**Who needs it**
- A regional hospital authority is tendering for a self-driving UV-C disinfection robot: a wheeled base carrying an upright lamp tower.
- Cleaning staff send it into empty wards between patients. It treats the whole room, on all sides.

**Treatment**
- 25 mJ/cm² at 1.5 m on every side, within five minutes of light.
- Lamps go dark when anyone moves within 4 m. No single electrical fault may keep them lit.
- Also gives off negative ions to freshen the air.

**Size and mass**
- At most 480 mm wide, 700 mm long and 1,650 mm high; at most 55 kg.
- Turns on the spot within an 820 mm circle.

**Driving**
- At least 0.7 m/s, and 1:12 ramps. It must not run away on a ramp if power fails.
- Crosses 8 mm door sills; one driven wheel may take 500 N there.
- Staff can wheel a dead robot away by hand.

**Power**
- 2.5 hours' work per charge, recharged within 6 hours.
- Uses the docks already on the walls: two sprung contacts 50 mm apart, 86 mm above the floor, 29.2 V and 8 A, with infrared guide beams between them.

**Handling**
- Takes a 150 N hand push on the tower's front at 1.25 m without lasting damage.
- Should not tip under a push of 15 % of its weight at 1.25 m.
- Emergency stop within reach from either side, 0.8 to 1.6 m above the floor.
- Hospital technicians change lamps and battery on site.
- Indoors, with a 30 K temperature range.

**Volume and maker**
- 150 a year.
- The maker is an equipment builder with an assembly hall and a small workshop. Its suppliers cover castings, mouldings, machining, sheet metal, profiles, printed parts, welding, formed plastics, electronics and finishing.

**Design reasoning**

**1. What the ward asks of the machine**

I design for 46 kg, or 451 N.
- Ramp: 1:12 pulls with 37 N. Rolling loss adds about 9 N and 0.5 m/s² adds 23 N, so 69 N in all.
- Hand: 150 N at 1.25 m governs tower, neck and deck.
- Sill: 500 N upward on one driven wheel governs axle and arm.
- Tipping: 15 % of the weight is 68 N.

**2. Light on all sides without bare glass**

A ring of bare lamps on a mast gives the most even light, but the 150 N hand would then land on quartz. I set the lamps inside a covered tower instead. Three 30 W lamps stand behind a window at front and rear, and two 24 W lamps behind slits on each flank: ten lamps, 276 W. The window quartz lies about 57 mm behind the frame's rim, and a metal band crosses it at hand height.

The flanks give less light than the windows. The robot therefore lights each station in two halves, with a quarter turn in the dark between them. Treating while driving is out, because the presence sensors would take the robot's own motion for a person's. It stands still for 10 s before lighting.

Bright 1 mm aluminium reflectors stand behind all lamps.

**3. Wheels in the middle, for the turning circle**

Two driven wheels stand at mid-length between four castors. The half diagonal is √(301² + 215²) = 370 mm, so it turns in 740 mm. With the axle at the rear castors' place, 208 mm back, the same base would sweep about 1,100 mm.

Geared motors beside the battery would have at most 100 mm a side, even at 480 mm overall width, for gearbox, motor, brake and axle support. Hub motors put the drive inside the 215 x 46 mm wheels.
- Needed on the ramp: 69 N x 0.1075 m / 2 = 3.7 N m each. Rated 4, peak 12.
- Speed: 430°/s at 107.5 mm radius is 0.81 m/s.
- Power failure: a 4 N m spring brake on each motor closes. Holding the ramp takes 2.0 N m each.
- Both brakes have latching hand releases, so a dead robot can be wheeled away.

**4. One arm under both wheels**

Fixed wheels would hang about 9 mm clear at the foot of a 1:12 ramp (208/12/2). They need travel: 10 mm down and 13 mm up.

Two separate arms would leave a sideways push to the castors at ±113 mm: 451 x 0.113/1.25 = 41 N tips it. One common arm brings in the tyres at ±172 mm, which gives up to 62 N. The price is that the axle cannot roll, so sills must be met square.

The arm is 10 mm 6061 plate. With 500 N on one wheel, the moment at the bump stop is 500 x 118 = 59 N m, about 26 MPa over the section there. The pivot is only 34 mm above the floor and 165 mm ahead, so a newton of drive changes the tyre load by 34/165 = 0.2 N. Two springs, each 14 mm compressed, press with about 54 N each.

**5. A metal spine, with plastic that may grow**

Over a metre and 30 K, PC-ABS grows about 2 mm and aluminium 0.7 mm. Shells that carried the lamps would drag them along. So an extruded 64 mm square spine carries everything, and the shells only cover it. Each tower shell is fixed at one height and slides under shoulder screws at three others. The band clamps the window frame, whose other screws sit in slots.

At the spine's foot the push makes 150 x 0.85 = 128 N m. The 2 mm walls alone would carry that at 13 MPa.

A turned neck post joins spine and deck. Its 44 mm bore passes the tower's five cables.

**6. Keeping the lamps dark near people**

Two presence sensors look out on each of the four sides, because a single one that failed silent would leave the lamps lit. Four of them, one a side, have their own board and controller, which must keep sending pulses to permit light. The other four only pass that board, on cores and tracks of their own, and are read by the controller that commands the lamps. No plug carries both sensors of a side. Every sensor must have reported the robot's own motion since the last lighting, or the lamps stay dark: that finds a silent one. Soft-start transistors and a relay lie in series in the lamp supply, and each needs its own command as well as the pulses. Before each run the controller tries each alone.

Two stop buttons stand on the rear shoulders, 1,396 mm up. Either one drops lamps and drives and closes the brakes. The logic stays up to report it.

**7. Energy and dock**

The whole robot draws 375 W. A 25.6 V, 40 Ah battery holds 1,024 Wh, which is 2.7 hours. At 8 A it charges in about 5 hours. The contacts feed the battery's side of the contactor, so a flat robot charges too.

**8. Processes at 150 a year**

- Tower and base covers: PC-ABS formed over plugs, routed and painted. Window frames are made likewise, in ABS. Both tower halves share one plug. This asks for 3° draft and open shapes. Paint that stops 254 nm covers both faces of tower shells and frames.
- Plates, brackets, tray and reflectors: laser-cut aluminium, bent where needed. Dowel holes in bottom plate and arm are milled afterwards.
- Spine and seam rails: extruded 6063, sawn, then drilled in jigs.
- Fork, pivot block, axle blocks and caps: milled 6061, because the bores in fork and blocks set the wheels' alignment.
- Neck post, collar, pivot pin, spring seats and contacts: turned.
- Hexagon posts: sawn 6061 bar, tapped at both ends. Springs are coiled, and the three circuit boards etched.
- Sensor holders, duct, keeper, contact block and other small shaped parts: sintered PA12, with no tool.
- Wheel covers: moulded ABS, one shape for both sides.
- Bought: hub motors, castors, lamps, sockets, ballasts, battery, servo driver, computer, scanner, sensors, fan and ioniser.

**9. Cables**

- Each motor lead makes a slack loop beside the battery, so the arm can move.
- Lamp feeds, stop leads and the signal lead climb through neck and spine. They leave by bushings of 17 mm bore, which pass their plugs.
- Ballasts sit on the spine's sides, outside the signal path.
- No lead is fixed to a shell. The hatch has one socket and a looped cable.

**10. Assembly**

1. Fit lower posts, scanner, contact block, spring seats and fork to the bottom plate.
2. Build the arm, pin it in the fork, slide in the motors and clamp their axles. Add the castors.
3. Fit sensor holders, cover lugs, tray, keeper, contactor and fuses, then the loaded shelf and upper posts.
4. Build and wire the tower on the bench, from deck to head board.
5. Screw the tower onto the posts, plug it in and fit the flank lamps.
6. Slide in the battery from the rear.
7. At the front, then at the rear, fit tower shell, window lamps, frame, band and base shell. Hatch and wheel covers come last.

**11. Service**

- Window lamps come out once band and frame are off.
- A flank lamp lifts in its clip and swings out through its slit.
- With the rear base shell off and the leads disconnected, two screws free the battery.

**12. Check against the brief**

- Size: met, 430 x 601 x 1,490 mm of 480 x 700 x 1,650, over wheel covers and charging contacts.
- Turning circle: met, 740 of 820 mm.
- Mass: 46 kg by estimate; to be weighed.
- Speed: met, 0.81 m/s for 0.7.
- Ramp: torque is met, 2.5 N m on a steady climb and 3.7 N m while speeding up, of 4 N m rated; brakes hold with 2.0 of 4 N m. The tyres carry 0.44 of the weight, so 69 N needs a grip of about 0.35: to be tested, on wet floors too. After a power cut at 0.8 m/s downhill, the brakes need about 0.4 m to stop it.
- 8 mm sill: travel is met with 13 mm; climbing is to be tested, as the front castors need about 99 N from standing. A height difference of more than about 2 mm across the track can lift a driven wheel. Navigation must take sills square, and what one wheel alone can pull and hold has to be worked out.
- 500 N on a wheel: to be tested. The metal parts hold by calculation: the axle sees about 65 MPa and the arm 26 MPa in bending. The arm's 54 x 10 mm nose takes at most 500 x 0.172 = 86 N m as twist, about 53 MPa in shear. The plastic bushes then see about 86/0.045 = 1,900 N each, which their maker has to confirm. The rubber bump stop has some reserve: the two springs take 2 x 27 x 3.9 = 211 N at full travel, which leaves 289 N for a stop rated at 40 kg, or 392 N.
- Run time: not shown. It is 2.7 hours when new, but 2.2 at 80 % capacity. The draw over a real round must be measured; at 375 W an aged battery would have to start with about 46 Ah.
- Charging and dock: met when switched off, 5 of 6 hours. With the logic on, about 1 A, it takes 40/7 = 5.7 before the current tapers: to be timed, or the logic must sleep in the dock. With 46 Ah it must, as 46/7 = 6.6 hours is too long and 46/8 = 5.8 is just enough. Contacts are met, 50 mm apart at 86 mm; following the beams with the receiver between them is to be tested.
- Dose: to be tested. I estimate 50 mJ/cm² before the windows and 8 beside the flanks in five minutes at 1.8 m, or 29 with the quarter turn. The turn doesn't help the diagonals: they must reach 25 too, also with aged lamps, or the lamps must be stronger.
- Presence cut-off: to be tested. Each side has two sensors, so if one fails silent, 2 - 1 = 1 still sees. Either path alone puts the lamps out: one stops the pulses, the other withdraws the commands. The sensors are rated for 5 m; range and single faults are to be tested.
- Negative ions: an ioniser stands in the fan's outlet; its effect is to be tested.
- 150 N push, with the base held, since the robot tips first: the band, taken as a beam between its screws, sees about 135 MPa, below its yield. Neck and deck see about 6 and 20 MPa. The 1 mm reflector isn't shown to hold: 75 N at each end, 44 mm outside the spine, make 3.3 N m. Brackets from band to spine must take that, unless shell and frame are shown to.
- Tipping at 68 N: missed. Even as a rigid body it tips at 62 N sideways and about 66 N lengthways, and wheels lift earlier. Aslant it is worst: the line from a tyre to a castor turned inward passes 159 mm from the middle, which gives 451 x 0.159/1.25 = 57 N. The tyres must stand further out sideways and the castors both ways, with each tipping line, the slanting ones too, at least 0.15 x 1.25 m = 188 mm from the middle. Tyres at 188 mm alone make the robot 462 mm wide, and the slanting lines ask for more, which costs room beside beds; whether 480 mm is enough, and how to keep the sprung arm from giving way first, has to be worked out. Until then trial robots need a "do not push or lean" sign.
- Stop buttons: met, 1,396 mm up, between 800 and 1,600, one 85 mm in from each side.
- Moving by hand: met through the brake releases, with about 9 N on the level.
- Lamp and battery change on site: met as under 11; 30 mm lamps pass 37 mm slits.
- 30 K range: met in the tower by the sliding fixings: the shells' move 0.8 of the 1 mm they have, the frames' 1.5 of 2.2 mm; what the lamps' heat adds must be measured, and the holes widened if it takes more; the shorter base covers are to be tested.

One more weak spot: there is no touch bumper, and the only scanner looks forward. Reversing relies on the ultrasonic, cliff and overhang sensors. Touch bumpers at front and rear must cut the drives, with reversing slow enough to stop within their give. Forwards, the scanner must slow the robot to that speed before it touches anything: from 0.8 m/s the brakes' 8/0.1075 = 74 N need 46 x 0.8²/(2 x 74) = 0.2 m. The rear bumper must let the charging contacts reach the dock before it trips; depth and speed have to be worked out inside the 820 mm circle.

The model that follows has neither the wider stance nor the bumpers yet, nor brackets behind the band. Stance and bumpers guard people, so it can't be released without them.

design.py (build123d, millimetres) builds the pieces and their assembly, and ends with product, the parts list, where each made piece names the folder of its shop programs. Its other words: bodies: what moves as one, the first standing still; joins: how the copies of a body hold; joints: a tree, each at 0 in the pose drawn; holds_by: the pair that keeps a setting, or hand, or load; stops: copies that meet at the end of a range; rolls: how it runs on the floor; springs: their two ends; cables: drawn only; order: each copy with the way it comes from, and how far; show: about six seconds of the product at work; along: threaded on before the wire is fixed; yearly: how many are made in a year; spec: the ratings, loads, sizes and flows of such a product; drives: what moves each axis. Part 1 of 4:

FILE: design.py
import functools
import math

from build123d import *


# Covers: thermoformed halves that part across the middle
WALL, DRAFT, SEAM_GAP = 3, 3, 0.8  # the mean wall; the inside lies on the tool and carries every fitting
SLOPE = math.tan(math.radians(DRAFT))
GLUE = 0.1  # bond line

# Tower: a rim swept round two eyes, with shoulders that swell toward the seam
EYE_LOW, EYE_HIGH = 516, 1368
EYE_MID, EYE_SPAN = (EYE_LOW + EYE_HIGH) / 2, EYE_HIGH - EYE_LOW
TOWER_W, RIM_R, RIM_EDGE = 330, 108, 6
TOWER_D = 250
HEAD_RISE, HEAD_SQUARENESS = 122, 2.1  # the seam's outline is a superellipse at each end
FOOT_DROP, FOOT_SQUARENESS = 114.5, 4.5
SHOULDER = (0, 0, 4, 17, 40, 62, 80, 92, 98, 100, 100, 100, 100)  # per cent of the swell, row by row from the rim to past the seam
BROW = (0, 0, 2, 9, 18, 21, 18, 12, 8, 7.5)  # height of the brow behind the rim, every 10 degrees from the side to the top
BROW_RISE = (0, 25, 70, 93)  # per cent of it in the first rows
WINDOW_R = 98.5
SLIT_X, SLIT_W, SLIT_LOW, SLIT_HIGH = 136.5, 37, 562, 1317
NOTCH_W, NOTCH_R = 94, 8  # for the neck
SHELL_SCREW_Y, SHELL_FIXED_Z, SHELL_SLIDING_Z, SHELL_SLIDING_HOLE = 14, 805, (550, 1060, 1315), 7  # in 30 K the far row moves 0.8 along its rail
SLIDER_D, SLIDER_HEAD_D, SLIDER_HEAD_H, SLIDER_THREAD, SLIDER_PLAY = 5, 10, 1.5, 4, 0.2  # shoulder screws that let plastic slide on aluminium
CROWN_T, GUTTER_DEPTH, CROWN_END = 3.5, 1.5, 1  # a strip laps the seam over the head, and its gutter drains into the rails' grooves
POD_Y, POD_Z, POD_D, POD_WALL, POD_PLAY, POD_FOOT, POD_FOOT_Y = 112, 1396, 38, 2.5, 3, (26, 34, 10), -9  # stop buttons on the rear shoulders
POD_LAP = 16  # the pod's tube runs on over its foot, past the screws

# Dark frame and band
FRAME_T, FRAME_BEND, FRAME_R, FRAME_GAP = 2, 3, 102, 0.5
FRAME_Y, FRAME_FLOOR_R, FRAME_MOUTH_R = 82, 83, 94
OPENING_W, OPENING_LOW, OPENING_HIGH, OPENING_CORNER = 136, 463, 1423, 8
FRAME_SCREW_X, FRAME_SCREW_Z, FRAME_SLOT = 75.5, (530, 900, 1355), (9.5, 5.5)  # the band clamps the frame; in 30 K its far end moves 1.5
BAND_Z, BAND_H, BAND_END_H, BAND_T, BAND_W = 1274, 28, 42, 3, 161
BAND_Y, BAND_FACE_W, BAND_ROOT_W, BAND_ARCH_W, BAND_TIP_W, BAND_TIP_H = 100, 118, 130, 110, 9, 6

# Lamps, sockets, clips, ballasts
LAMP_D, LAMP_PITCH, LAMP_TOP = 30, 40, 1422
FLANK_LAMP_TOP = 1326  # lifted 37 in its clip, a flank lamp swings out through its slit, foot first
LAMP_CAP_D, LAMP_CAP_H, LAMP_PIN_D, LAMP_PIN_L, LAMP_PINS = 27, 20, 2.4, 6, (6.35, 7.92)  # G10q base
FLANK_LAMP_X, FLANK_LAMP_Y, FLANK_TURN, FLANK_CLIP_Z = 130, 46, 30, 1318
SOCKET_D, SOCKET_H, SOCKET_SCREWS, SOCKET_ENTRY_Z, SOCKET_TURN = 28, 18, 16, 10, 35  # G10q socket
CLIP_H, CLIP_W, CLIP_T, CLIP_BASE, CLIP_MOUTH = 22, 10, 0.6, 12, 26
BALLAST_L, BALLAST_W, BALLAST_H, BALLAST_HOLES, BALLAST_Z = 200, 42, 28, 190, (670, 970)
BALLAST_PORTS, BALLAST_PORT_H, BALLAST_PORT_PITCH = 140, 6, 12

# The tower's skeleton
SPINE_W, SPINE_WALL, SPINE_LAND, SPINE_LAND_W, SPINE_PORTS, SPINE_BOSS = 64, 2, 6, 14, 48, 13
SPINE_LOW, SPINE_HIGH, FEED_Z, HEAD_OUTLET_Z = 424, 1457, 820, 1432
LAMP_Y = SPINE_W / 2 + 1 + CLIP_H
REFLECTOR_T, REFLECTOR_BACK, REFLECTOR_MOUTH, REFLECTOR_W = 1, 108, 134, 172
REFLECTOR_LOW, REFLECTOR_HIGH, REFLECTOR_SCREW_Z = 446, 1428, (470, 740, 1010, 1400)
FLANK_LEG_X, FLANK_TIP, FLANK_LOW, FLANK_HIGH, FLANK_SCREW_Z = 107, (116, 82), 540, 1334, (570, 810, 1050, 1290)
RAIL_X, RAIL_STEM, RAIL_FLANGE_X, RAIL_W, RAIL_GROOVE_X, RAIL_GROOVE = 146, 18, 156.5, 40, 160.5, 15
RAIL_LOW, RAIL_HIGH, RAIL_SCREW_X = 515, 1368, 152
RAIL_LIP = ((RAIL_FLANGE_X, 31), (152.7, 42.5), (154.3, 43), (158.3, 32))  # rail and reflector line the shell up to both edges of a slit
WING_T, WING_BEND, WING_FLANGE, WING_SCREW_DROP = 4, 5, 45, (20, 36)
WING_EDGE = ((SPINE_W / 2, 30), (100, 30), (114, 60), (136, 60), (148, 46), (159, 12))
WING_WINDOW_X, WING_WINDOW = 81, (46, 38)
FOOT_PLATE, FOOT_PLATE_T, FOOT_PLATE_R = (112, 142), 6, 16
HEAD_PLATE, HEAD_PLATE_T, HEAD_TAB_W, HEAD_TAB_Y, HEAD_TAB_L = (88, 62), 2, 44, 78, 25.5
PIR_Z, PIR_PITCH, SIDE_PIR_Z, PIR_NOTCH_D, PIR_HOLE = 1442, 24, (1342, 1322), 16, 10.5  # two to each side: one may fail silent
BARREL_D, BARREL_PITCH, BARREL_L, BARREL_RIM_D, BARREL_RIM_H, BARREL_LENS_D, BARREL_LENS_H = 10, 0.75, 25, 13, 1.5, 9, 3.5  # M10 x 0.75 sensors

# Neck
COLLAR_D, COLLAR_TOP = 135, 400.5
COLLAR_LOW, COLLAR_LIP_D, COLLAR_GROOVE, COLLAR_PLAY, SHELL_PLAY, NECK_HOLE = 380, 112, (384.2, 390), 0.4, 0.8, 104
NECK_D, NECK_SHOULDER_D, NECK_BORE, NECK_CABLE_BORE, NECK_CAP_T = 88, 94, 80, 44, 14
PILOT_D, PILOT_H, PILOT_PLAY = SPINE_W - 2 * SPINE_LAND, 12, 0.3  # centres foot plate and spine
NECK_FLANGE_D, NECK_FLANGE_T, NECK_SPIGOT_H, NECK_PCD, NECK_BOLTS = 130, 14, 3, 110, 6
NECK_TOP = SPINE_LOW - FOOT_PLATE_T

# Base covers
BASE_W, BASE_H, SKIRT = 394, 392, 18
BASE_L = 600
WAIST_Z, LEAN_R, CROWN_R, CORNER_R, TUCK_Z, TUCK_R = 215, 330, 480, 46, -6, 45
NOSE_Z, NOSE_LOW_R, NOSE_HIGH_R, NOSE_PLAN_R, NOSE_EDGE_R = 135, 600, 360, 655, 26
SLOT_W, SLOT_H, SLOT_Z = 308, 37, 139
BEZEL_SINK, BEZEL_LAP, BEZEL_PLAY = 1, 5, 0.4
PANE_W, PANE_H, PANE_T, PANE_Y, PANE_LAP = 180, 28, 2, BASE_L / 2 - 10, 3
SONAR_X, SONAR_D, SONAR_FACE_D, SONAR_RIM_H = 133, 24, 13, 1.5
SONAR_BODY_D, SONAR_L, SONAR_SOCKET_L, SONAR_HOLE = 19, 18, 16, 26.5
ARCH_R = 135  # leaves a finger room over the tyre at full bump
LUG_Y, LUG_W, LUG_D, LUG_H, LUG_FOOT, LUG_T, LUG_SCREW_X, LUG_SCREWS, LUG_BOSS_Z = 160, 36, 24, 28, 6, 3, 17, 22, 20
STRIP_W, STRIP_T, STRIP_SCREW_Y, STRIP_SCREW_ANGLES, STRIP_END, BOSS_D = 36, 2, 11, (9, 20), 5, 11  # laps the seam from inside

# Sensors on the chassis, black in the black slot
# Each pair stands on a snout in an opening of its own beside the pane, with nothing before its lenses.
# The upper one looks down and meets the floor 400 ahead of the castors; a stop from 0.8 m/s takes 250. The lower one looks up for beds and tables.
RANGER_X, RANGER_PITCH, RANGER_TILT, RANGER_WALL = 104, 14, 25, 10
SNOUT_W, SNOUT_H, SNOUT_L, SNOUT_SINK, SNOUT_OPENING, SNOUT_OPENING_R = 19, 30, 6, 2.5, (22, 32.5), 2
HOLDER_T, HOLDER_W, HOLDER_H, HOLDER_FOOT_T, HOLDER_SCREW_X, HOLDER_SCREW_Y = 4, 22, 40, 4, (120, 144), -254
HOLDER_FOOT = ((113, -247), (113, -273), (89, -277), (90, -287), (152, -273), (152, -247))

# Service hatch in a dish of the rear cover
DISH_LEAN, DISH_DEPTH, DISH, DISH_R, DISH_TAPER, DISH_BLEND = 21, 27, (214, 144), 18, 26, 3
DISH_OPENING, DISH_OPENING_R, HATCH, HATCH_T, HATCH_R, HATCH_SCREWS = (176, 96), 14, (200, 130), 2, 12, (180, 112)
FAN_AT, INLET_AT, BUTTON_AT, SPEAKER_AT, EARTH_AT = (-48, 11), (8, 22), (62, 25), (61, -22), (8, -28)
STOP_HOLE, BUTTON_HOLE, VENT_W, VENT_PITCH, SPEAKER_STANDOFF = 16.2, 19.2, 3.5, 6, 6
DUCT_D, DUCT_BORE, DUCT_L, DUCT_POST_D, DUCT_PAD = 64, 56, 28, 9, (44, 33)
GRILLE_D, GRILLE_T, GRILLE_PLAY = 60, 2.5, 1
IONISER, IONISER_HOLES, IONISER_EAR, IONISER_STALK, IONISER_BRUSH = (24, 18, 20), 34, 3, (5, 15), 6
INLET, INLET_HOLES, INLET_EAR, INLET_MOUTH = (20, 12, 18), 30, 5, (16, 8, 8)  # one socket for all that the hatch carries

# Chassis
PLATE, PLATE_T, PLATE_R, PLATE_Z = (352, BASE_L - 70), 8, 30, 100
WELLS = ((76, 40), (96, 104), (143, 244))  # inner edge and length: for the motor's lead, for axle block and brake, for the tyre
FLOOR_Z = PLATE_Z + PLATE_T
SHELF, SHELF_T, SHELF_R, SHELF_Z, SHELF_NOTCH_W, SHELF_NOTCH_Y = (310, 356), 3, 14, 254, 208, 128
BAY_Z = SHELF_Z + SHELF_T
DECK, DECK_T, DECK_R, DECK_Z, DECK_WINDOW, DECK_WINDOW_Y = (290, 310), 6, 25, 330, (150, 44), 112
POST_AF, POST_THREAD, CORNER_POST, MIDDLE_POST = 14, 14, (120, 130), (84, -40)
CASTOR_AT, SENSOR_GROMMET = (113, 208), (135, 158)
MOTOR_LEAD_Y, MOTOR_LEAD_X, MOTOR_SLOT_X, MOTOR_SLOT_W, MOTOR_CLIP_X = -8, (79, 140), 120, 14, 105

# Wheels
WHEEL_D, WHEEL_W, TRACK = 215, 46, 344
AXLE_Z = WHEEL_D / 2
COVER_D, COVER_RISE, COVER_DOTS, COVER_DOT_D, COVER_DOT_RINGS = 204, 20, 48, 4, (186, 168)
COVER_T, COVER_PCD, COVER_BOSS_D, COVER_WELL_D, COVER_SEAT, COVER_DRAFT = 2, 80, 10.6, 8.2, 3, 1

# Hub motor
AXLE_D, AXLE_FLAT, AXLE_END, AXLE_BORE, JOURNAL_D, SEAT_D = 16, 14.5, 75, 8, 20, 26
BEARING_D, BEARING_W, BEARING_Z = 37, 9, 10  # 6904
RIM_D, CASE_T, YOKE_D, MAGNET_D, MAGNET_T, MAGNET_W, MAGNETS = 176, 4, 168, 160, 3, 14, 30
STACK, AIR_GAP, TEETH, TOOTH_W, TOOTH_TIP, ROOT_D, CORE_D, COIL_T = 22, 0.5, 27, 6, 2.5, 104, 88, 3
CASE_SCREWS, CASE_PCD = 6, 170
BRAKE_D, BRAKE_T, BRAKE_DISC_D, BRAKE_DISC_T = 85, 15, 72, 4
# The brake's hand release: its knob stands behind the tyre, in the wheel arch. Lifted, it turns a cam ring past centre, which holds the armature off.
RELEASE_RING, RELEASE_Z, RELEASE_T, RELEASE_W, RELEASE_PLAY = (78, 68), -32, 3, 12, 0.2
RELEASE_R, RELEASE_KNOB_L, RELEASE_REST, RELEASE_SWING = 119, 52, 25, 25

# Suspension
# Both wheels stand on one arm. They can only rise together, so a push from the side meets the tyres' full track, not the castors'.
# The pivot lies low and far ahead: a newton at the tyres changes their load by 0.2, driving or braking.
# The castors carry over half the weight, so the rear pair stays down until the wheels brake with 15 N m together; the spring brakes give 8, a stop down a 1:12 ramp takes 12.
ARM_L, ARM_Z, ARM_T, ARM_NOSE_W, ARM_NECK, ARM_SHOULDER_Y, ARM_TAIL, ARM_R = 165, 44, 10, 54, 22, -30, 30, 6
DROOP, BUMP = 3.5, 4.5  # degrees: 10 down and 13 up; the foot of a 1:12 ramp asks 9
ARM_TOP = ARM_Z + ARM_T
PIVOT_BLOCK_L, PIVOT_BLOCK_H, PIVOT_SCREWS = 40, 20, (38, 26)
PIVOT_Z = ARM_Z - PIVOT_BLOCK_H / 2
AXLE_BLOCK_X, AXLE_BLOCK_W, AXLE_BLOCK_L, AXLE_BLOCK_SCREWS = 114, 30, 50, (18, 36)
FLAT_Z = AXLE_FLAT - AXLE_D / 2
CLAMP_GAP, CAP_T, CAP_SCREWS, CAP_BEND = 0.2, 8, 36, 6.5
CAP_TAIL, CAP_RISE = (29, 43, 70), 18  # the tail climbs over the plate, and lands on a buffer at full droop
FORK_W, FORK_L, FORK_GAP, FORK_BASE, FORK_TIP, FORK_ROOT_R, FORK_SCREWS, FORK_DOWELS = 76, 32, 56.4, 18, 12, 7, (32, 18), 20
PIN_D, PIN_PLAY, PIN_HEAD_D, PIN_HEAD_H, PIN_GRIP, PIN_GROOVE, PIN_END = 10, 0.03, 14, 3, FORK_W + 0.2, 1.1, 2  # groove to DIN 471
SPRING_X, SPRING_D, SPRING_WIRE, SPRING_COILS, SPRING_FREE = 54, 38, 3, 5, 58  # 3.9 N/mm and 54 N each: the tyres carry 0.44 of the weight
SEAT_FLANGE_D, SEAT_FLANGE_T, SPIGOT_D, SPIGOT_H, SEAT_FACE_D, SEAT_L = 40, 2, 31, 5, 28, 18
SPRING_L = PLATE_Z - SEAT_FLANGE_T - ARM_TOP
BUFFER_Y, LEAD_IN = 66, 0.5

# Supply and electronics
BATTERY, BATTERY_POLES, POLE_Z, POLE_L, BATTERY_BUS = (142, 280, 130), (-45, 55), 95, 10, (-32, 116)
SHEET_T, TRAY_L, TRAY_H, BATTERY_PLAY = 2, 340, 20, 1
STRAP_W, STRAP_T, STRAP_L, STRAP_SCREW_Y, STRAP_SCREWS, PAD, PAD_SQUEEZE = 44, 3, 332, 159, 22, (40, 200, 6), 2
KEEPER, KEEPER_SCREWS, KEEPER_PLAY, KEEPER_RAMP = (76, 22, 11), 60, 0.3, (8, 3)  # two screws at the rear free the battery, which slides out with its strap
CONTACTOR_AT, CONTACTOR, CONTACTOR_HOLES, CONTACTOR_FOOT, CONTACTOR_STUDS, CONTACTOR_STUD_H = (-130, 177), (40, 36, 48), 54, 3, 24, 10
FUSE_AT, FUSE_BLOCK, FUSE_HOLES, FUSE_STUD_AT, FUSE_STUD_H = (-94, 177), (40, 30, 22), 52, (12, -9), 6
CHARGE_Z, CHARGE_OPENING, CHARGE_R, CHARGE_PLAY, CONTACT_PITCH, CHARGE_LEAD_X = 86, (96, 22), 8, 1, 50, 79
BLOCK_Y, BLOCK_T, BLOCK_FOOT, BLOCK_FOOT_T, BLOCK_SCREWS, BLOCK_SCREW_Y = BASE_L / 2 - 2, 19, 48, 5, 78, PLATE[1] / 2 - 7
CONTACT_D, CONTACT_H, CONTACT_L, CONTACT_THREAD, TAG_T, TAG_L = 16, 3, 32, 16, 0.8, 18
SCANNER_Y, SCANNER_D, SCANNER_H, SCANNER_HEAD_D, SCANNER_HEAD_H, SCANNER_PCD = -246, 70, 24, 62, 18, 44
COMPUTER_AT, COMPUTER, COMPUTER_HOLES = (-50, -112), (96, 100, 36), (106, 76)
DRIVER_AT, DRIVER, DRIVER_HOLES = (-82, 65), (110, 97, 31), (120, 70)
DRIVER_PORTS = {"left motor": (32, -22), "right motor": (4, -22), "supply": (32, 25), "bus": (2, 25)}
CASE_FLANGE, PORT_H = 2, 3
THICK_CABLE, BUS_CABLE, FEED_CLIP, BUS_CLIP_Y, STOP_CLIP = 6, 4, (9, 58), -58, (78, 15)
BOARD_T, BOARD_R, BOARD_EDGE, BOARD_STANDOFF, HEAD_STANDOFF = 1.6, 3, 4, 10, 8
POWER_AT, POWER_BOARD = (78, 63), (130, 110)
POWER_PLUGS = {"battery": (-5, 40), "charger": (22, 40), "pack": (2, 25), "left lamps": (-54, 24), "right lamps": (-54, 12), "drives": (-54, -10),
               "computer": (-48, -48), "controller": (-14, -48), "left stop": (28, -48), "right stop": (46, -48), "contactor": (6, 50), "hatch": (41, 50)}
PACK_PEG_D, PACK_PEGS, PACK_PEG_Y = 3, 12.3, -3  # Molex Mega-Fit header
CONTROLLER_AT, CONTROLLER_BOARD = (60, -105), (100, 80)
CONTROLLER_PLUGS = {"power": (-21, 34), "drives": (2, 34), "head": (17, 34), "battery": (32, 34), "dock": (43, 18), "computer": (-40, 12)}
SENSOR_PLUG_X, SENSOR_PLUGS = (30, -30, 10, -10), {"sonar": (0, -34), "cliff": (-5, -25), "overhang": (5, -25)}
HEAD_BOARD = (80, 50)
HEAD_PLUGS = {"front": (40, -10.5), "bus": (40, 0), "left": (40, 10.5), "rear": (-40, 10.5), "right": (-40, -10.5)}

# Standard fasteners, by thread size
PITCH = {3: 0.5, 4: 0.7, 5: 0.8, 6: 1, 8: 1.25}
TAP_DRILL = {3: 2.5, 4: 3.3, 5: 4.2, 6: 5, 8: 6.8}
CLEARANCE = {3: 3.4, 4: 4.5, 5: 5.5, 6: 6.6, 8: 9}
CAP_HEAD = {4: (7, 3), 5: (8.5, 4), 6: (10, 5), 8: (13, 6)}  # ISO 4762: head, key
BUTTON_SCREW = {3: (5.7, 1.65, 2), 4: (7.6, 2.2, 2.5), 5: (9.5, 2.75, 3), 6: (10.5, 3.3, 4)}  # ISO 7380: head, height, key
SUNK_SCREW = {3: (6.72, 2), 6: (13.44, 4)}  # ISO 10642: head, key
NUT = {4: (7, 3.2), 6: (10, 5.2), 10: (16, 5)}  # ISO 4032, and ISO 4035 for M10 x 0.75: flats, height
CLINCH = {3: (4.2, 6.3, 1.5), 4: (5.4, 7.9, 2)}  # shank, body, height
LOCK_NUT_H = 5  # ISO 10511 M4
INSERT = {3: (4, 6), 4: (5, 8)}  # hole, length
STANDOFF_D, STUD_L, RIVET_NUT_HOLE = 4.2, 25, 7
DOWEL_D, DOWEL_L, DOWEL_HOLE = 4, 12, 3.97
DOWEL_SLOT = (5, 4.05)  # a block's rear dowel locates it in a reamed hole; the front one clocks it in a slot, which takes up the scatter of their distance

# Swivel castor
CASTOR_D = 75  # wheel diameter
CASTOR_W = 25  # tread width
CASTOR_H = 100  # total height, floor to plate top
CASTOR_PL = 77  # plate length
CASTOR_PW = 67  # plate width
CASTOR_PT = 2.5  # plate thickness
CASTOR_HX = 61.5  # bolt holes apart, along the plate's length
CASTOR_HY = 51.5  # bolt holes apart, along its width
CASTOR_HOLE = 8.2  # bolt hole
CASTOR_OFF = 24  # axle behind the swivel axis
CASTOR_HUB = 32  # hub length, between the fork's legs
CASTOR_AXLE = 8  # axle bolt
CASTOR_T = 2.5  # fork sheet thickness
CASTOR_RACE = 50  # diameter of the swivel bearing
CASTOR_RH = 9  # height of the swivel bearing

# Emergency stop button
STOP_D = 16  # threaded body in the hole
STOP_COLLAR = 20  # collar diameter
STOP_COLLAR_H = 5  # collar height
STOP_HEAD = 30  # mushroom head diameter
STOP_HEAD_H = 14  # head height
STOP_RISE = 27  # head's top above the panel, without a key
STOP_TRAVEL = 4  # travel to the latch
STOP_PANEL = 2  # panel thickness that it is drawn for
STOP_MAX_PANEL = 3.5  # thickest panel
STOP_NUT = 20  # fixing ring diameter
STOP_NUT_H = 4  # fixing ring height
STOP_DEEP = 28  # depth behind the panel's front, without solder tabs
STOP_BLOCK_W = 8.8  # width of one contact block
STOP_BLOCK_L = 17.8  # length of the contact blocks
STOP_BLOCKS = 2  # contact blocks side by side
STOP_TERM_W = 2.8  # solder tab's width
STOP_TERM_T = 0.5  # solder tab's thickness
STOP_TERM_L = 6  # solder tab's length

# Power button
BUTTON_BARREL = 19  # barrel thread, major diameter
BUTTON_HEAD = 22  # head diameter
BUTTON_HEAD_H = 2  # head height
BUTTON_BUTTON = 14.5  # button diameter
BUTTON_RAISE = 0.3  # how far the button stands above the head
BUTTON_TRAVEL = 2.5  # button travel
BUTTON_THREAD_L = 16  # threaded length behind the panel's front
BUTTON_DEPTH = 30  # depth behind the panel's front, without the tabs
BUTTON_TABS = [[-4.75, 0], [0, 0], [4.75, 0]]  # tabs' places, x and y
BUTTON_TAB_L = 7  # tab length
BUTTON_NUT = 22  # nut across flats
BUTTON_PANEL = 2  # panel thickness for which the nut is drawn
BUTTON_RING = []  # diameter of the light ring, on lit sizes

# Fan
FAN_S = 60  # side of the square frame
FAN_T = 25  # depth of the frame
FAN_P = 50  # pitch of the four screw holes
FAN_HOLE = 4.3  # screw hole
FAN_FL = 4  # thickness of each of the two flanges
FAN_BORE = 57  # air duct's inner diameter
FAN_HUB = 31  # rotor hub's diameter
FAN_BLADES = 7  # blades
FAN_ARMS = 3  # struts that hold the motor
FAN_ARM = 3  # depth of the struts
FAN_WIRE = 1.2  # lead's outer diameter

# Loudspeaker
SPEAKER_W = 40  # frame's width, both ways
SPEAKER_DEEP = 18  # depth behind the flange
SPEAKER_CUT = 37  # cut-out
SPEAKER_PITCH = 33  # between the screw holes, both ways
SPEAKER_HOLE = 3.2  # screw hole
SPEAKER_TRAY = 8  # basket depth
SPEAKER_MAG = 30  # magnet diameter
SPEAKER_MAG_T = 6  # magnet thickness
SPEAKER_MAG_ID = 14  # magnet's hole
SPEAKER_PLATE = 2  # thickness of each steel plate at the magnet

# Flanged bush
BUSH_BORE = 10  # shaft diameter
BUSH_OD = 12  # housing bore
BUSH_L = 10  # length in all, flange included
BUSH_FLANGE = 18  # flange diameter
BUSH_T = 1  # flange thickness
BUSH_CH = 0.8  # length of the lead-in outside

# Circlip
CIRCLIP_T = 1  # ring thickness
CIRCLIP_LUG = 3.3  # height of the lugs, across the ring
CIRCLIP_B = 1.8  # ring's width opposite the gap
CIRCLIP_HOLE = 1.5  # plier holes
CIRCLIP_WIDE = 3.0  # width of a lug, along the ring
CIRCLIP_GROOVE = 9.6  # groove diameter
CIRCLIP_GAP = 2.4  # gap between the lugs, fitted

# Rivet nut
RIVET_NUT_D = 5  # thread
RIVET_NUT_BODY = 6.9  # body diameter
RIVET_NUT_HEAD = 10  # head diameter
RIVET_NUT_HT = 1  # head thickness
RIVET_NUT_L = 15.5  # whole length before setting
RIVET_NUT_TL = 5.5  # threaded length, at the far end
RIVET_NUT_NECK = 5.6  # bore of the thin-walled neck

# Snap bushing for cables
GROMMET_HOLE, GROMMET_WALL, GROMMET_NOSE = 20, 1.5, 5  # the bore of 17 passes every plug of the tower's and the sensors' leads
GROMMET_FLANGE, GROMMET_BARB, GROMMET_SLIT = 2, 0.5, 2

# Nylon P-clip
P_CLIP_W, P_CLIP_T, P_CLIP_BEND, P_CLIP_GAP = 10, 1.2, 1, 0.2
P_CLIP_HOLE, P_CLIP_REACH, P_CLIP_END = 4.4, 8, 5  # from the cable's side to the screw, and on to the legs' end

# Rubber buffers: diameter, tip, height, thread, stud, plate
BUFFER, BUMP_STOP = (20, 16.8, 10, 6, 15, 1.5), (30, 25.2, 15, 8, 20, 2)


# ---------------------------------------------------------------- places

UP, DOWN = Vector(0, 0, 1), Vector(0, 0, -1)
ON, UNDER = (Align.CENTER, Align.CENTER, Align.MIN), (Align.CENTER, Align.CENTER, Align.MAX)
SIDES = (1, -1)  # left, right
BOTH = (Rot(0, 0, 0), Rot(0, 0, 180))  # front and left, rear and right
FLIP = Rot(180, 0, 0)


def at(point, way=UP):
    """A place whose z points that way, and whose y stays upright."""
    way = Vector(way).normalized()
    return Plane(point, UP.cross(way) if abs(way.Z) < 1 else (1, 0, 0), way).location


def heading(angle):
    return Vector(1, 0, 0).rotate(Axis.Z, angle)


def grid(across, along):
    return [Pos(x * across / 2, y * along / 2) for y in (-1, 1) for x in SIDES]


def pair(across):
    return [Pos(x * across / 2, 0) for x in SIDES]


def circle_of(count, diameter):
    return [Rot(0, 0, 360 * k / count) * Pos(diameter / 2, 0) for k in range(count)]


def on(places, spots, z=0, turn=Location()):
    """Each spot on each place, lifted by z."""
    return [place * spot * Pos(0, 0, z) * turn for place in places for spot in spots]


def board_holes(size):
    return grid(size[0] - 2 * BOARD_EDGE, size[1] - 2 * BOARD_EDGE)


FRONT, LEFT = Vector(0, -1, 0), Vector(1, 0, 0)
HERE = [Location()]
FLOOR = [Pos(0, 0, FLOOR_Z)]
POSTS = grid(2 * CORNER_POST[0], 2 * CORNER_POST[1]) + [Pos(s * MIDDLE_POST[0], MIDDLE_POST[1]) for s in SIDES]
CASTORS = on(HERE, grid(2 * CASTOR_AT[0], 2 * CASTOR_AT[1]), PLATE_Z, Rot(0, 0, -90))
CASTOR_PLATES = on(CASTORS, [Rot(0, 0, 90)])
PIVOT = Pos(0, -ARM_L, PIVOT_Z)
FORK = Pos(0, -ARM_L, PLATE_Z)
FORK_PINS = [Pos(0, s * FORK_DOWELS / 2) for s in SIDES]
PIVOT_BLOCK = Pos(0, -ARM_L, ARM_Z)
PIVOT_PINS = [Pos(0, s * PIVOT_SCREWS[1] / 2) for s in SIDES]
AXLE_BLOCKS = [Pos(s * AXLE_BLOCK_X, 0, ARM_TOP) for s in SIDES]
AXLE_BLOCK_PINS = [Pos(0, s * AXLE_BLOCK_SCREWS[1] / 2) for s in SIDES]
CAPS = [Pos(s * AXLE_BLOCK_X, 0, AXLE_Z + FLAT_Z) for s in SIDES]
STRUTS = pair(2 * SPRING_X)
BUMP_STOPS = on(STRUTS, HERE, ARM_TOP, FLIP)
DROOP_STOPS = [Pos(s * AXLE_BLOCK_X, BUFFER_Y, FLOOR_Z) * FLIP for s in SIDES]
WHEELS = [turn * Pos(TRACK / 2, 0, AXLE_Z) * Rot(0, 90, 0) for turn in BOTH]
RELEASES = [wheel * Rot(0, 0, s * (90 + RELEASE_REST)) for s, wheel in zip(SIDES, WHEELS)]
CAP_HOLES = [Pos(0, s * CAP_SCREWS / 2) for s in SIDES]
SCANNER = Pos(0, SCANNER_Y, FLOOR_Z)
SCANNER_HOLES = on([Rot(0, 0, 90)], circle_of(3, SCANNER_PCD))
STRAP_HOLES = on([Pos(0, STRAP_SCREW_Y)], pair(STRAP_SCREWS))
KEEPER_PLACE = Pos(0, (KEEPER[1] - TRAY_L) / 2, FLOOR_Z + SHEET_T)
CONTACTOR_PLACE = Pos(*CONTACTOR_AT, FLOOR_Z) * Rot(0, 0, -90)
FUSE_PLACE = Pos(*FUSE_AT, FLOOR_Z) * Rot(0, 0, -90)
BLOCK_HOLES = on([Pos(0, BLOCK_SCREW_Y)], pair(BLOCK_SCREWS))
CONTACTS = [at((s * CONTACT_PITCH / 2, BLOCK_Y, CHARGE_Z), -FRONT) for s in SIDES]
DOCK_EYE = at((0, BLOCK_Y, CHARGE_Z), -FRONT)
GROMMETS = grid(2 * SENSOR_GROMMET[0], 2 * SENSOR_GROMMET[1])
CASE_HOLES = on([Pos(COMPUTER_AT)], grid(*COMPUTER_HOLES)) + on([Pos(DRIVER_AT)], grid(*DRIVER_HOLES))
BAY_HOLES = on([Pos(POWER_AT)], board_holes(POWER_BOARD)) + on([Pos(CONTROLLER_AT)], board_holes(CONTROLLER_BOARD))
FEED_CLIPS = [Pos(s * FEED_CLIP[0], FEED_CLIP[1], DECK_Z) * turn * FLIP for s, turn in zip(SIDES, BOTH)]
MOTOR_CLIPS = [Pos(s * MOTOR_CLIP_X, MOTOR_LEAD_Y, BAY_Z) * Rot(0, 0, -90) for s in SIDES]
BUS_CLIPS = [Pos(0, BUS_CLIP_Y, DECK_Z) * FLIP] + [Pos(STOP_CLIP[0], s * STOP_CLIP[1], DECK_Z) * Rot(0, 0, s * 90) * FLIP for s in SIDES]
DECK_THREADS = on(FEED_CLIPS, [Pos(THICK_CABLE / 2 + P_CLIP_REACH, 0)]) + on(BUS_CLIPS, [Pos(BUS_CABLE / 2 + P_CLIP_REACH, 0)])
MOTOR_CLIP_HOLES = on(MOTOR_CLIPS, [Pos(THICK_CABLE / 2 + P_CLIP_REACH, 0)])
SHELF_NUTS = [Pos(p.position.X, p.position.Y, SHELF_Z) * FLIP for p in CASE_HOLES + MOTOR_CLIP_HOLES]
LINING = WALL + GLUE / 2  # from a shell's skin to what is screwed under it
LUG_X = BASE_W / 2 - LINING - SLOPE * LUG_Y
LUGS = on(BOTH, [Pos(s * LUG_X, -LUG_Y, FLOOR_Z) * Rot(0, 0, 90 - s * (90 + DRAFT)) for s in SIDES])
LUG_HOLES = [Pos(-LUG_SCREW_X, s * LUG_SCREWS / 2) for s in SIDES]
LUG_BOSS = at((0, 0, LUG_BOSS_Z), LEFT)
STRIP_BOSSES = [at(Vector(BASE_W / 2 - LEAN_R, s * STRIP_SCREW_Y, WAIST_Z) + out * (LEAN_R - LINING - SLOPE * STRIP_SCREW_Y), out - FRONT * s * SLOPE)
                for out in [LEFT.rotate(Axis.Y, -angle) for angle in STRIP_SCREW_ANGLES] for s in SIDES]
BASE_BOSSES = on(LUGS, [LUG_BOSS]) + on(BOTH, STRIP_BOSSES)
BASE_HOLES = [boss * Pos(0, 0, LINING) for boss in BASE_BOSSES if boss.position.Y < 0]
ARCHES = [Plane(at((s * BASE_W / 2, 0, AXLE_Z), LEFT * s)) for s in SIDES]
NOSE_AXIS = Axis((0, NOSE_PLAN_R - BASE_L / 2, 0), UP)
SONARS, SNOUTS = ([Pos(NOSE_AXIS.position) * Rot(0, 0, s * math.degrees(math.asin(x / NOSE_PLAN_R))) * at((0, sink - NOSE_PLAN_R, SLOT_Z), FRONT) for s in SIDES]
                  for x, sink in ((SONAR_X, BEZEL_SINK + SONAR_RIM_H), (RANGER_X, SNOUT_SINK)))
RANGER_SLOPE = math.tan(math.radians(RANGER_TILT))
CLIFFS, OVERHANGS = (on(SNOUTS, [Pos(0, k * RANGER_PITCH / 2)], RANGER_SLOPE * (RANGER_PITCH - SNOUT_H) / 2, Rot(k * RANGER_TILT, 0, 0)) for k in SIDES)
HOLDER_HOLES = [Pos(s * x, HOLDER_SCREW_Y, FLOOR_Z) for s in SIDES for x in HOLDER_SCREW_X]
DISH_WAY = FRONT.rotate(Axis.X, -DISH_LEAN)
DISH_FLOOR = at(Vector(0, NOSE_HIGH_R - BASE_L / 2, NOSE_Z) + DISH_WAY * (NOSE_HIGH_R - DISH_DEPTH), DISH_WAY)
HATCH_PLACE = BOTH[1] * DISH_FLOOR * Pos(0, 0, RIVET_NUT_HT)
BEHIND = Rot(0, 180, 0)
DUCT, INLET_PLACE, EARTH_STUD = (HATCH_PLACE * Pos(spot) * BEHIND for spot in (FAN_AT, INLET_AT, EARTH_AT))
FAN = DUCT * Pos(0, 0, DUCT_L)
IONISER_SEAT = at((0, -DUCT_PAD[1], DUCT_L / 2), FRONT)
IONISER_PLACE = DUCT * IONISER_SEAT
BUTTON = HATCH_PLACE * Pos(*BUTTON_AT, HATCH_T)
PODS = [Pos(s * FLANK_LAMP_X, FLANK_LAMP_Y, RAIL_HIGH + WING_T) for s in SIDES]
STOPS = [at((s * FLANK_LAMP_X, POD_Y, POD_Z), -FRONT) for s in SIDES]
SPEAKER_FLANGE = 0.8
SPEAKER = HATCH_PLACE * Pos(*SPEAKER_AT, HATCH_T - SPEAKER_STANDOFF - SPEAKER_FLANGE)
PORTS = grid(SPINE_PORTS, SPINE_PORTS)
WINDOW_SOCKETS = [Pos(k * LAMP_PITCH, -LAMP_Y) * Rot(0, 0, SOCKET_TURN * (k < 1)) for k in (1, 0, -1)]
FLANK_SOCKETS = [Pos(FLANK_LAMP_X, s * FLANK_LAMP_Y) * BOTH[1] for s in (-1, 1)]
WINDOW_CLIPS = [at((k * LAMP_PITCH, CLIP_H - LAMP_Y, BAND_Z), FRONT) for k in (1, -1, 0)]
FLANK_CLIPS = [at((FLANK_LAMP_X, s * FLANK_LAMP_Y, FLANK_CLIP_Z), heading(s * (90 - FLANK_TURN))) * Pos(0, 0, -CLIP_H) for s in (-1, 1)]
REFLECTOR_HOLES = [at((0, CLIP_H - LAMP_Y, z), FRONT) for z in REFLECTOR_SCREW_Z]
FRAME_HOLES = [at((s * FRAME_SCREW_X, -FRAME_Y, z), FRONT) for z in FRAME_SCREW_Z for s in SIDES]
BAND_HOLES = [at((s * FRAME_SCREW_X, -FRAME_Y, BAND_Z), FRONT) for s in SIDES]
FLANK_HOLES = [at((RAIL_X, 0, z), -LEFT) for z in FLANK_SCREW_Z]
SHELL_HOLES, SLIDING_HOLES = ([at((s * (TOWER_W / 2 - SLOPE * SHELL_SCREW_Y), -SHELL_SCREW_Y, z), (s, -SLOPE, 0)) for s in SIDES for z in rows] for rows in ([SHELL_FIXED_Z], SHELL_SLIDING_Z))
RAIL_HOLES = [hole for hole in on(BOTH, SHELL_HOLES + SLIDING_HOLES) if hole.position.X > 0]
WINGS = [Pos(0, 0, RAIL_LOW), Pos(0, 0, RAIL_HIGH) * FLIP]
WING_HOLES = [at((SPINE_W / 2, 0, -drop), LEFT) for drop in WING_SCREW_DROP]
BALLASTS = [at((SPINE_W / 2, 0, z), LEFT) for z in BALLAST_Z]
BALLAST_EARS = [Pos(0, s * BALLAST_HOLES / 2) for s in SIDES]
WINDOW_PIRS = [at((s * PIR_PITCH / 2, -HEAD_TAB_Y, PIR_Z), FRONT) for s in SIDES]
SIDE_PIRS = [at((RAIL_GROOVE_X, 0, z), LEFT) for z in SIDE_PIR_Z]
BOARD_Z, HEAD_BOARD_Z = SHELF_Z + BOARD_STANDOFF, SPINE_HIGH + HEAD_STANDOFF


# ---------------------------------------------------------------- shared features

def strip(corners, thickness, radius):
    """Section of a bent sheet: one face runs through the corners, the stock lies to its left, each bend has that inside radius."""
    face = [Vector(corner) for corner in corners]
    lefts = [UP.cross(b - a).normalized() for a, b in zip(face, face[1:])]
    back = [p + (a + b) * thickness / (1 + a.dot(b)) for p, a, b in zip(face, lefts[:1] + lefts, lefts + lefts[-1:])]
    with BuildSketch() as section:
        Polygon(*face, *back[::-1], align=None)
        for k in range(1, len(face) - 1):
            inside, outside = (back[k], face[k]) if lefts[k - 1].cross(lefts[k]).Z > 0 else (face[k], back[k])
            fillet(section.vertices().sort_by_distance(inside)[0], radius)
            fillet(section.vertices().sort_by_distance(outside)[0], radius + thickness)
    return section.sketch


def mirrored(corners):
    """The corners of a section's right half, with those of its left half before them."""
    return [(-x, y) for x, y in corners[::-1]] + list(corners)


def drill(places, diameter, depth=None):
    with Locations(*places):
        Hole(diameter / 2, depth)


def tap(places, size, depth):
    """Blind threads, drilled three pitches deeper."""
    drill(places, size, depth)
    drill(places, TAP_DRILL[size], depth + 3 * PITCH[size])


def lead_in(places, diameter):
    with Locations(*places):
        Cone(diameter / 2, diameter / 2 + LEAD_IN, LEAD_IN, align=UNDER, mode=Mode.SUBTRACT)


def dowel_slot(depth):
    """The room of a dowel's slot along y, with its lead-in at z = 0."""
    with BuildPart() as room:
        with BuildSketch():
            SlotOverall(*(size + 2 * LEAD_IN for size in DOWEL_SLOT), rotation=90)
        extrude(amount=-LEAD_IN, taper=45)
        with BuildSketch():
            SlotOverall(*DOWEL_SLOT, rotation=90)
        extrude(amount=-depth)
    return room.part


def dowel_seats(holes, slots, depth):
    drill(holes, DOWEL_D, depth)
    lead_in(holes, DOWEL_D)
    room = dowel_slot(depth)
    with Locations(*slots):
        add(room, mode=Mode.SUBTRACT)


def cut_circles(places, diameter):
    with Locations(*[(p.position.X, p.position.Y) for p in places]):
        Circle(diameter / 2, mode=Mode.SUBTRACT)


def turned(corners):
    """A half section of (radius, z) corners, to revolve about z."""
    with BuildSketch(Plane.XZ) as section:
        Polygon(*corners, align=None)
    return section.sketch


def tube(outside, inside, low, high):
    return turned([(inside / 2, low), (outside / 2, low), (outside / 2, high), (inside / 2, high)])


def rims(part, diameter, z=None):
    return [e for e in part.edges().filter_by(GeomType.CIRCLE) if abs(2 * e.radius - diameter) < 0.01 and (z is None or abs(e.center().Z - z) < 0.01)]


# ---------------------------------------------------------------- tower covers

def tower_point(head, angle, row):
    """A point of the skin about one of the eyes."""
    y = (TOWER_D / 2 - RIM_EDGE) * (row / (len(SHOULDER) - 2) - 1)
    c, s = math.cos(math.radians(angle)), math.sin(math.radians(angle))
    rise, n = (HEAD_RISE, HEAD_SQUARENESS) if head else (FOOT_DROP, FOOT_SQUARENESS)
    seam = (abs(2 * c / TOWER_W) ** n + abs(s / rise) ** n) ** (-1 / n)
    brow = BROW[9 - abs(9 - angle // 10)] * head
    swell = seam - brow - RIM_R - SLOPE * TOWER_D / 2
    r = RIM_R + SLOPE * (TOWER_D / 2 + y) + (brow * (BROW_RISE[row] if row < len(BROW_RISE) else 100) + swell * SHOULDER[row]) / 100
    return Vector(r * c, y, r * s)


def tower_outline(head, foot):
    top = [p + UP * EYE_HIGH for p in head]
    low = [Vector(-p.X, p.Y, EYE_LOW - p.Z) for p in foot]
    rise, steps = UP * head[0].X * math.radians(10), list(range(len(head)))
    return Wire([Edge.make_spline(top, [rise, -rise], parameters=steps, scale=False), Edge.make_line(top[-1], low[0]),
                 Edge.make_spline(low, [-rise, rise], parameters=steps, scale=False), Edge.make_line(low[-1], top[0])])


@functools.cache
def tower_body(wall=0):
    """The front half of the tower, that far under its skin; it runs one row past the seam."""
    last, angles = len(SHOULDER) - 1, range(0, 181, 10)

    def under(head, angle, row):
        point = tower_point(head, angle, row)
        along = tower_point(head, angle + 10, row) - tower_point(head, angle - 10, row) if angle % 180 else UP * (1 - angle / 90)
        back = tower_point(head, angle, min(row + 1, last)) - tower_point(head, angle, max(row - 1, 0))
        inward = along.cross(back if row else -FRONT).normalized()
        return point + Vector(inward.X, inward.Y * (row < last), inward.Z) * wall

    flank = [tower_outline(*([under(head, a, row) for a in angles] for head in (True, False))) for row in range(last + 1)]
    rim = []
    for turn in (90, 67.5, 45, 22.5):
        point = Vector(RIM_R + SLOPE * RIM_EDGE - RIM_EDGE, RIM_EDGE - TOWER_D / 2) + heading(-turn) * (RIM_EDGE - wall)
        ring = [point.rotate(Axis.Y, -a) for a in angles]
        rim.append(tower_outline(ring, ring))
    with BuildPart() as body:
        add(Solid.make_loft(flank))
        add(Solid.make_loft(rim + flank[:1]))
    return body.part


def window():
    with BuildSketch(Plane.XZ) as outline:
        with Locations((0, EYE_MID)):
            SlotCenterToCenter(EYE_SPAN, 2 * WINDOW_R, rotation=90)
    return outline.sketch


def slits():
    with BuildSketch(Plane.XZ) as outline:
        with Locations(*[(s * SLIT_X, (SLIT_LOW + SLIT_HIGH) / 2) for s in SIDES]):
            SlotOverall(SLIT_HIGH - SLIT_LOW, SLIT_W, rotation=90)
    return outline.sketch


def make_tower_shell():
    with BuildPart() as shell:
        add(tower_body())
        add(tower_body(WALL), mode=Mode.SUBTRACT)
        split(bisect_by=Plane.XZ.offset(SEAM_GAP / 2))
        extrude(window() + slits(), amount=TOWER_D, dir=FRONT, mode=Mode.SUBTRACT)
        with Locations((0, 0, EYE_LOW - FOOT_DROP)):
            Box(NOTCH_W, NOTCH_W, 4 * NOTCH_R, mode=Mode.SUBTRACT)
        drill([at((0, 0, z), LEFT) for z in SIDE_PIR_Z], PIR_NOTCH_D)
        with Locations(*SHELL_HOLES):
            CounterSinkHole(CLEARANCE[3] / 2, SUNK_SCREW[3][0] / 2, 2 * WALL, 90)
        drill(SLIDING_HOLES, SHELL_SLIDING_HOLE, 2 * WALL)
    return shell.part


def pod_holes():
    with BuildSketch(Plane.XZ) as outline:
        with Locations(*[(s * FLANK_LAMP_X, POD_Z) for s in SIDES]):
            Circle((POD_D + POD_PLAY) / 2)
    return outline.sketch


def make_rear_tower_shell():
    with BuildPart() as shell:
        add(make_tower_shell())
        extrude(pod_holes(), amount=TOWER_D, dir=FRONT, mode=Mode.SUBTRACT)
    return shell.part


def make_crown_strip():
    foot, ahead = (0, 0, RAIL_HIGH + WING_T + CROWN_END), (Align.CENTER, Align.MAX, Align.MIN)
    with BuildPart() as gutter:
        with Locations(foot):
            Box(TOWER_W, RAIL_GROOVE / 2, HEAD_RISE, align=ahead)
        add(tower_body(LINING + GUTTER_DEPTH), mode=Mode.SUBTRACT)
    with BuildPart() as crown:
        add(tower_body(LINING))
        with Locations(foot):
            Box(TOWER_W, STRIP_W / 2, HEAD_RISE, align=ahead, mode=Mode.INTERSECT)
        add(tower_body(LINING + CROWN_T), mode=Mode.SUBTRACT)
        add(gutter.part, mode=Mode.SUBTRACT)
        mirror(about=Plane.XZ)
    return crown.part

def make_stop_pod():
    face, length = PODS[0].inverse() * STOPS[0], POD_Y - FLANK_LAMP_Y + POD_LAP
    with BuildPart() as pod:
        with BuildSketch():
            with Locations((0, POD_FOOT_Y)):
                RectangleRounded(*POD_FOOT[:2], 3)
        extrude(amount=POD_FOOT[2])
        with Locations(face):
            Cylinder(POD_D / 2, length, align=UNDER)
        fillet([e for e in rims(pod, POD_D) if e.center().Y > face.position.Y - 1], 1)
        with Locations(face * Pos(0, 0, -STOP_PANEL)):
            Cylinder(POD_D / 2 - POD_WALL, length - STOP_PANEL, align=UNDER, mode=Mode.SUBTRACT)
        drill([face], STOP_HOLE, STOP_PANEL)
        drill(on(pair(SOCKET_SCREWS), [FLIP]), INSERT[3][0], INSERT[3][1] + 1)
    return pod.part


def pill(section):
    """A section of (radius, y) swept round both eyes."""
    with BuildPart() as swept:
        revolve(Pos(0, 0, EYE_HIGH) * section, Axis((0, 0, EYE_HIGH), FRONT), 180)
        extrude(Pos(0, 0, EYE_HIGH) * section, amount=EYE_SPAN, dir=DOWN)
        add(swept.part.rotate(Axis((0, 0, EYE_MID), FRONT), 180))
    return swept.part


FRAME_LIP_Y = TOWER_D / 2 + FRAME_GAP + FRAME_T
FRAME_SECTION = [(0, -FRAME_Y), (FRAME_FLOOR_R, -FRAME_Y), (FRAME_MOUTH_R, -FRAME_LIP_Y), (FRAME_R, -FRAME_LIP_Y)]


def opening():
    with BuildSketch(Plane.XZ) as outline:
        with Locations((0, EYE_MID)):
            SlotCenterToCenter(EYE_SPAN, OPENING_W, rotation=90)
        with Locations((0, (OPENING_LOW + OPENING_HIGH) / 2)):
            Rectangle(TOWER_W, OPENING_HIGH - OPENING_LOW, mode=Mode.INTERSECT)
        fillet([v for v in outline.vertices() if not OPENING_LOW + 1 < v.Y < OPENING_HIGH - 1], OPENING_CORNER)
    return outline.sketch


def frame_slots():
    with BuildSketch(Plane.XZ) as outline:
        with Locations(*[(p.position.X, p.position.Z) for p in FRAME_HOLES]):
            SlotOverall(*FRAME_SLOT, rotation=90)
    return outline.sketch


def make_window_frame():
    with BuildPart() as frame:
        add(pill(strip(FRAME_SECTION, FRAME_T, FRAME_BEND)))
        extrude(opening() + frame_slots(), amount=TOWER_D, dir=FRONT, mode=Mode.SUBTRACT)
        drill(BAND_HOLES, CLEARANCE[3], 2 * FRAME_T)
        drill(WINDOW_PIRS, PIR_HOLE)
    return frame.part


def make_band():
    back, top = BAND_T - BAND_Y, BAND_H / 2
    section = strip(mirrored([(BAND_FACE_W / 2, back), (BAND_ROOT_W / 2, -FRAME_Y), (BAND_W / 2, -FRAME_Y)])[::-1], BAND_T, BAND_T)
    with BuildPart() as band:
        extrude(section, amount=BAND_H, dir=UP)
        extrude(section, amount=BAND_END_H, dir=DOWN)
        split(bisect_by=Plane.XY.offset(top), keep=Keep.BOTTOM)
        split(bisect_by=Plane.XY.offset(top - BAND_END_H))
        with BuildSketch(Plane.XZ):  # the lower edge arches up between the ends, with a tip under each lamp
            with Locations((0, -top - BAND_H / 2)):
                RectangleRounded(BAND_ARCH_W, BAND_H, BAND_END_H - BAND_H - 1)
            with Locations(*[(k * LAMP_PITCH, -top) for k in (-1, 0, 1)]):
                Polygon((-BAND_TIP_W / 2, 0), (-1, -BAND_TIP_H), (1, -BAND_TIP_H), (BAND_TIP_W / 2, 0), align=None, mode=Mode.SUBTRACT)
        extrude(amount=TOWER_D, mode=Mode.SUBTRACT)
        drill(on([Pos(0, 0, -BAND_Z)], BAND_HOLES), CLEARANCE[3])
    return band.part


def collar_section():
    bore, core, spigot = (NECK_D + COLLAR_PLAY) / 2, NECK_HOLE / 2 - SHELL_PLAY, NOTCH_W / 2 - SHELL_PLAY
    low, high = COLLAR_GROOVE
    corners = [(bore, COLLAR_LOW), (COLLAR_LIP_D / 2, COLLAR_LOW), (COLLAR_LIP_D / 2, low), (core, low), (core, high), (COLLAR_D / 2, high),
               (COLLAR_D / 2, COLLAR_TOP), (spigot, COLLAR_TOP), (spigot, NECK_TOP - COLLAR_PLAY / 2), (bore, NECK_TOP - COLLAR_PLAY / 2)]
    return [(r, z - COLLAR_LOW) for r, z in corners]


def make_collar():
    with BuildPart() as collar:
        revolve(turned(collar_section()))
        chamfer(rims(collar, COLLAR_D) + rims(collar, NECK_D + COLLAR_PLAY), 0.8)
    return collar.part


# ---------------------------------------------------------------- base covers

def base_outline(inset):
    """The base seen from the front, that far inside its outline at the seam."""
    with BuildSketch() as outline:
        with BuildLine():
            sole = Line((0, TUCK_Z + inset), (BASE_W / 2 - inset, TUCK_Z + inset))
            side = Line(sole @ 1, (BASE_W / 2 - inset, WAIST_Z))
            lean = JernArc(side @ 1, (0, 1), LEAN_R - inset, 36)
            Polyline(lean @ 1, (0, (lean @ 1).Y), sole @ 0)
        make_face()
        mirror(about=Plane.YZ)
        with Locations((0, BASE_H - CROWN_R)):
            Circle(CROWN_R - inset, mode=Mode.INTERSECT)
        fillet([v for v in outline.vertices() if v.Y > WAIST_Z + 1 and abs(v.X) > 1], CORNER_R - inset)
        fillet([v for v in outline.vertices() if v.Y < SKIRT and abs(v.X) > 1], TUCK_R - inset)
    return outline.sketch


@functools.cache
def nose(inset):
    """What lies behind the base's bulging front, that far under its skin."""
    tip, far = (inset - BASE_L / 2, NOSE_Z), NOSE_AXIS.position.Y
    with BuildPart() as body:
        with BuildSketch(Plane.YZ):
            with BuildLine():
                low = JernArc(tip, (0, -1), NOSE_LOW_R - inset, 20)
                high = JernArc(tip, (0, 1), NOSE_HIGH_R - inset, -52)
                Polyline(high @ 1, (far, (high @ 1).Y), (far, (low @ 1).Y), low @ 1)
            make_face()
        revolve(axis=NOSE_AXIS)
    return body.part.rotate(NOSE_AXIS, 180)


def dish(wall):
    """The hollow for the hatch, grown by a wall."""
    grow = wall * math.tan(math.radians(45 - DISH_TAPER / 2))
    with BuildPart() as hollow:
        with BuildSketch(Plane(DISH_FLOOR).offset(-wall)):
            RectangleRounded(DISH[0] + 2 * grow, DISH[1] + 2 * grow, DISH_R + grow)
        extrude(amount=DISH_DEPTH + 2 * WALL, taper=-DISH_TAPER)
        fillet(hollow.faces().sort_by(Axis((0, 0, 0), DISH_WAY))[0].edges(), DISH_BLEND + wall)
    return hollow.part


@functools.cache
def base_body(wall=0, dished=False):
    """One half of the base, that far under its skin; it runs a little past the seam."""
    with BuildPart() as body:
        if dished:
            add(base_body(wall))
            add(dish(wall), mode=Mode.SUBTRACT)
            fillet(body.edges(Select.NEW), DISH_BLEND + WALL - wall)
        else:
            for y in (-3 * WALL, BASE_L / 2 + 5 * WALL):
                with BuildSketch(Plane.XZ.offset(y)):
                    add(base_outline(wall + y * SLOPE))
            loft()
            add(nose(wall), mode=Mode.INTERSECT)
            ahead = [e for e in body.edges() if e.bounding_box().max.Y < -BASE_L / 5]
            fillet([e for e in ahead if abs(e.center().X) > 1 or abs(e.center().Z - NOSE_Z) > 1], NOSE_EDGE_R - wall)
    return body.part


def sensor_slot(grow=0):
    with BuildSketch(Plane.XZ) as outline:
        with Locations((0, SLOT_Z)):
            SlotOverall(SLOT_W + 2 * grow, SLOT_H + 2 * grow)
    return outline.sketch


def charge_opening(grow=0):
    with BuildSketch(Plane.XZ) as outline:
        with Locations((0, CHARGE_Z)):
            RectangleRounded(CHARGE_OPENING[0] + 2 * grow, CHARGE_OPENING[1] + 2 * grow, CHARGE_R + grow)
    return outline.sketch


def hatch_opening():
    with BuildSketch(Plane.XZ) as outline:
        with Locations((0, DISH_FLOOR.position.Z)):
            RectangleRounded(*DISH_OPENING, DISH_OPENING_R)
    return outline.sketch


def base_shell(dished):
    with BuildPart() as shell:
        add(base_body(0, dished))
        add(base_body(WALL, dished), mode=Mode.SUBTRACT)
        split(bisect_by=Plane.XZ.offset(SEAM_GAP / 2))
        split(bisect_by=Plane.XY.offset(SKIRT))
        extrude(sensor_slot(), amount=BASE_L, dir=FRONT, mode=Mode.SUBTRACT)
        drill([Pos(0, 0, BASE_H)], NECK_HOLE, 5 * WALL)
        with BuildSketch(*ARCHES):
            with Locations((0, -AXLE_Z / 2)):
                SlotCenterToCenter(AXLE_Z, 2 * ARCH_R, rotation=90)
        extrude(amount=TUCK_R, both=True, mode=Mode.SUBTRACT)
        drill(BASE_HOLES, CLEARANCE[4], 2 * WALL)
    return shell.part


def make_front_shell():
    return base_shell(False)


def make_rear_shell():
    with BuildPart() as shell:
        add(base_shell(True))
        extrude(hatch_opening() + charge_opening(), amount=BASE_L, dir=FRONT, mode=Mode.SUBTRACT)
        drill(on([DISH_FLOOR], grid(*HATCH_SCREWS)), RIVET_NUT_HOLE, 2 * WALL)
    return shell.part


def make_bezel():
    pane = Plane(at((0, -PANE_Y, SLOT_Z), FRONT))
    with BuildPart() as flange:
        extrude(sensor_slot(BEZEL_LAP), amount=BASE_L, dir=FRONT)
        add(nose(WALL + GLUE), mode=Mode.INTERSECT)
    with BuildPart() as well:
        with BuildSketch(pane.offset(-PANE_T)):
            SlotOverall(PANE_W + 2 * PANE_T, PANE_H + 2 * PANE_T)
        extrude(amount=SLOT_H)
        add(nose(WALL), mode=Mode.INTERSECT)
    with BuildPart() as bezel:
        extrude(sensor_slot(-BEZEL_PLAY), amount=BASE_L, dir=FRONT)
        add(nose(BEZEL_SINK), mode=Mode.INTERSECT)
        add(flange.part)
        add(nose(2 * WALL), mode=Mode.SUBTRACT)
        add(well.part)
        with BuildSketch(pane):
            SlotOverall(PANE_W - 2 * PANE_LAP, PANE_H - 2 * PANE_LAP)
        extrude(amount=SLOT_H, mode=Mode.SUBTRACT)
        with BuildSketch(pane):
            SlotOverall(PANE_W + 2 * BEZEL_PLAY, PANE_H + 2 * BEZEL_PLAY)
        extrude(amount=-SLOT_H, mode=Mode.SUBTRACT)
        drill([at((sonar * Pos(0, 0, -SONAR_RIM_H)).position, FRONT) for sonar in SONARS], SONAR_HOLE)
        with BuildSketch(Plane.XZ):
            with Locations(*[(snout.position.X, SLOT_Z) for snout in on(SNOUTS, HERE, -SNOUT_L / 3)]):
                RectangleRounded(*SNOUT_OPENING, SNOUT_OPENING_R)
        extrude(amount=BASE_L, mode=Mode.SUBTRACT)
    return bezel.part


def make_pane():
    with BuildPart() as pane:
        with BuildSketch():
            SlotOverall(PANE_W, PANE_H)
        extrude(amount=PANE_T)
    return pane.part
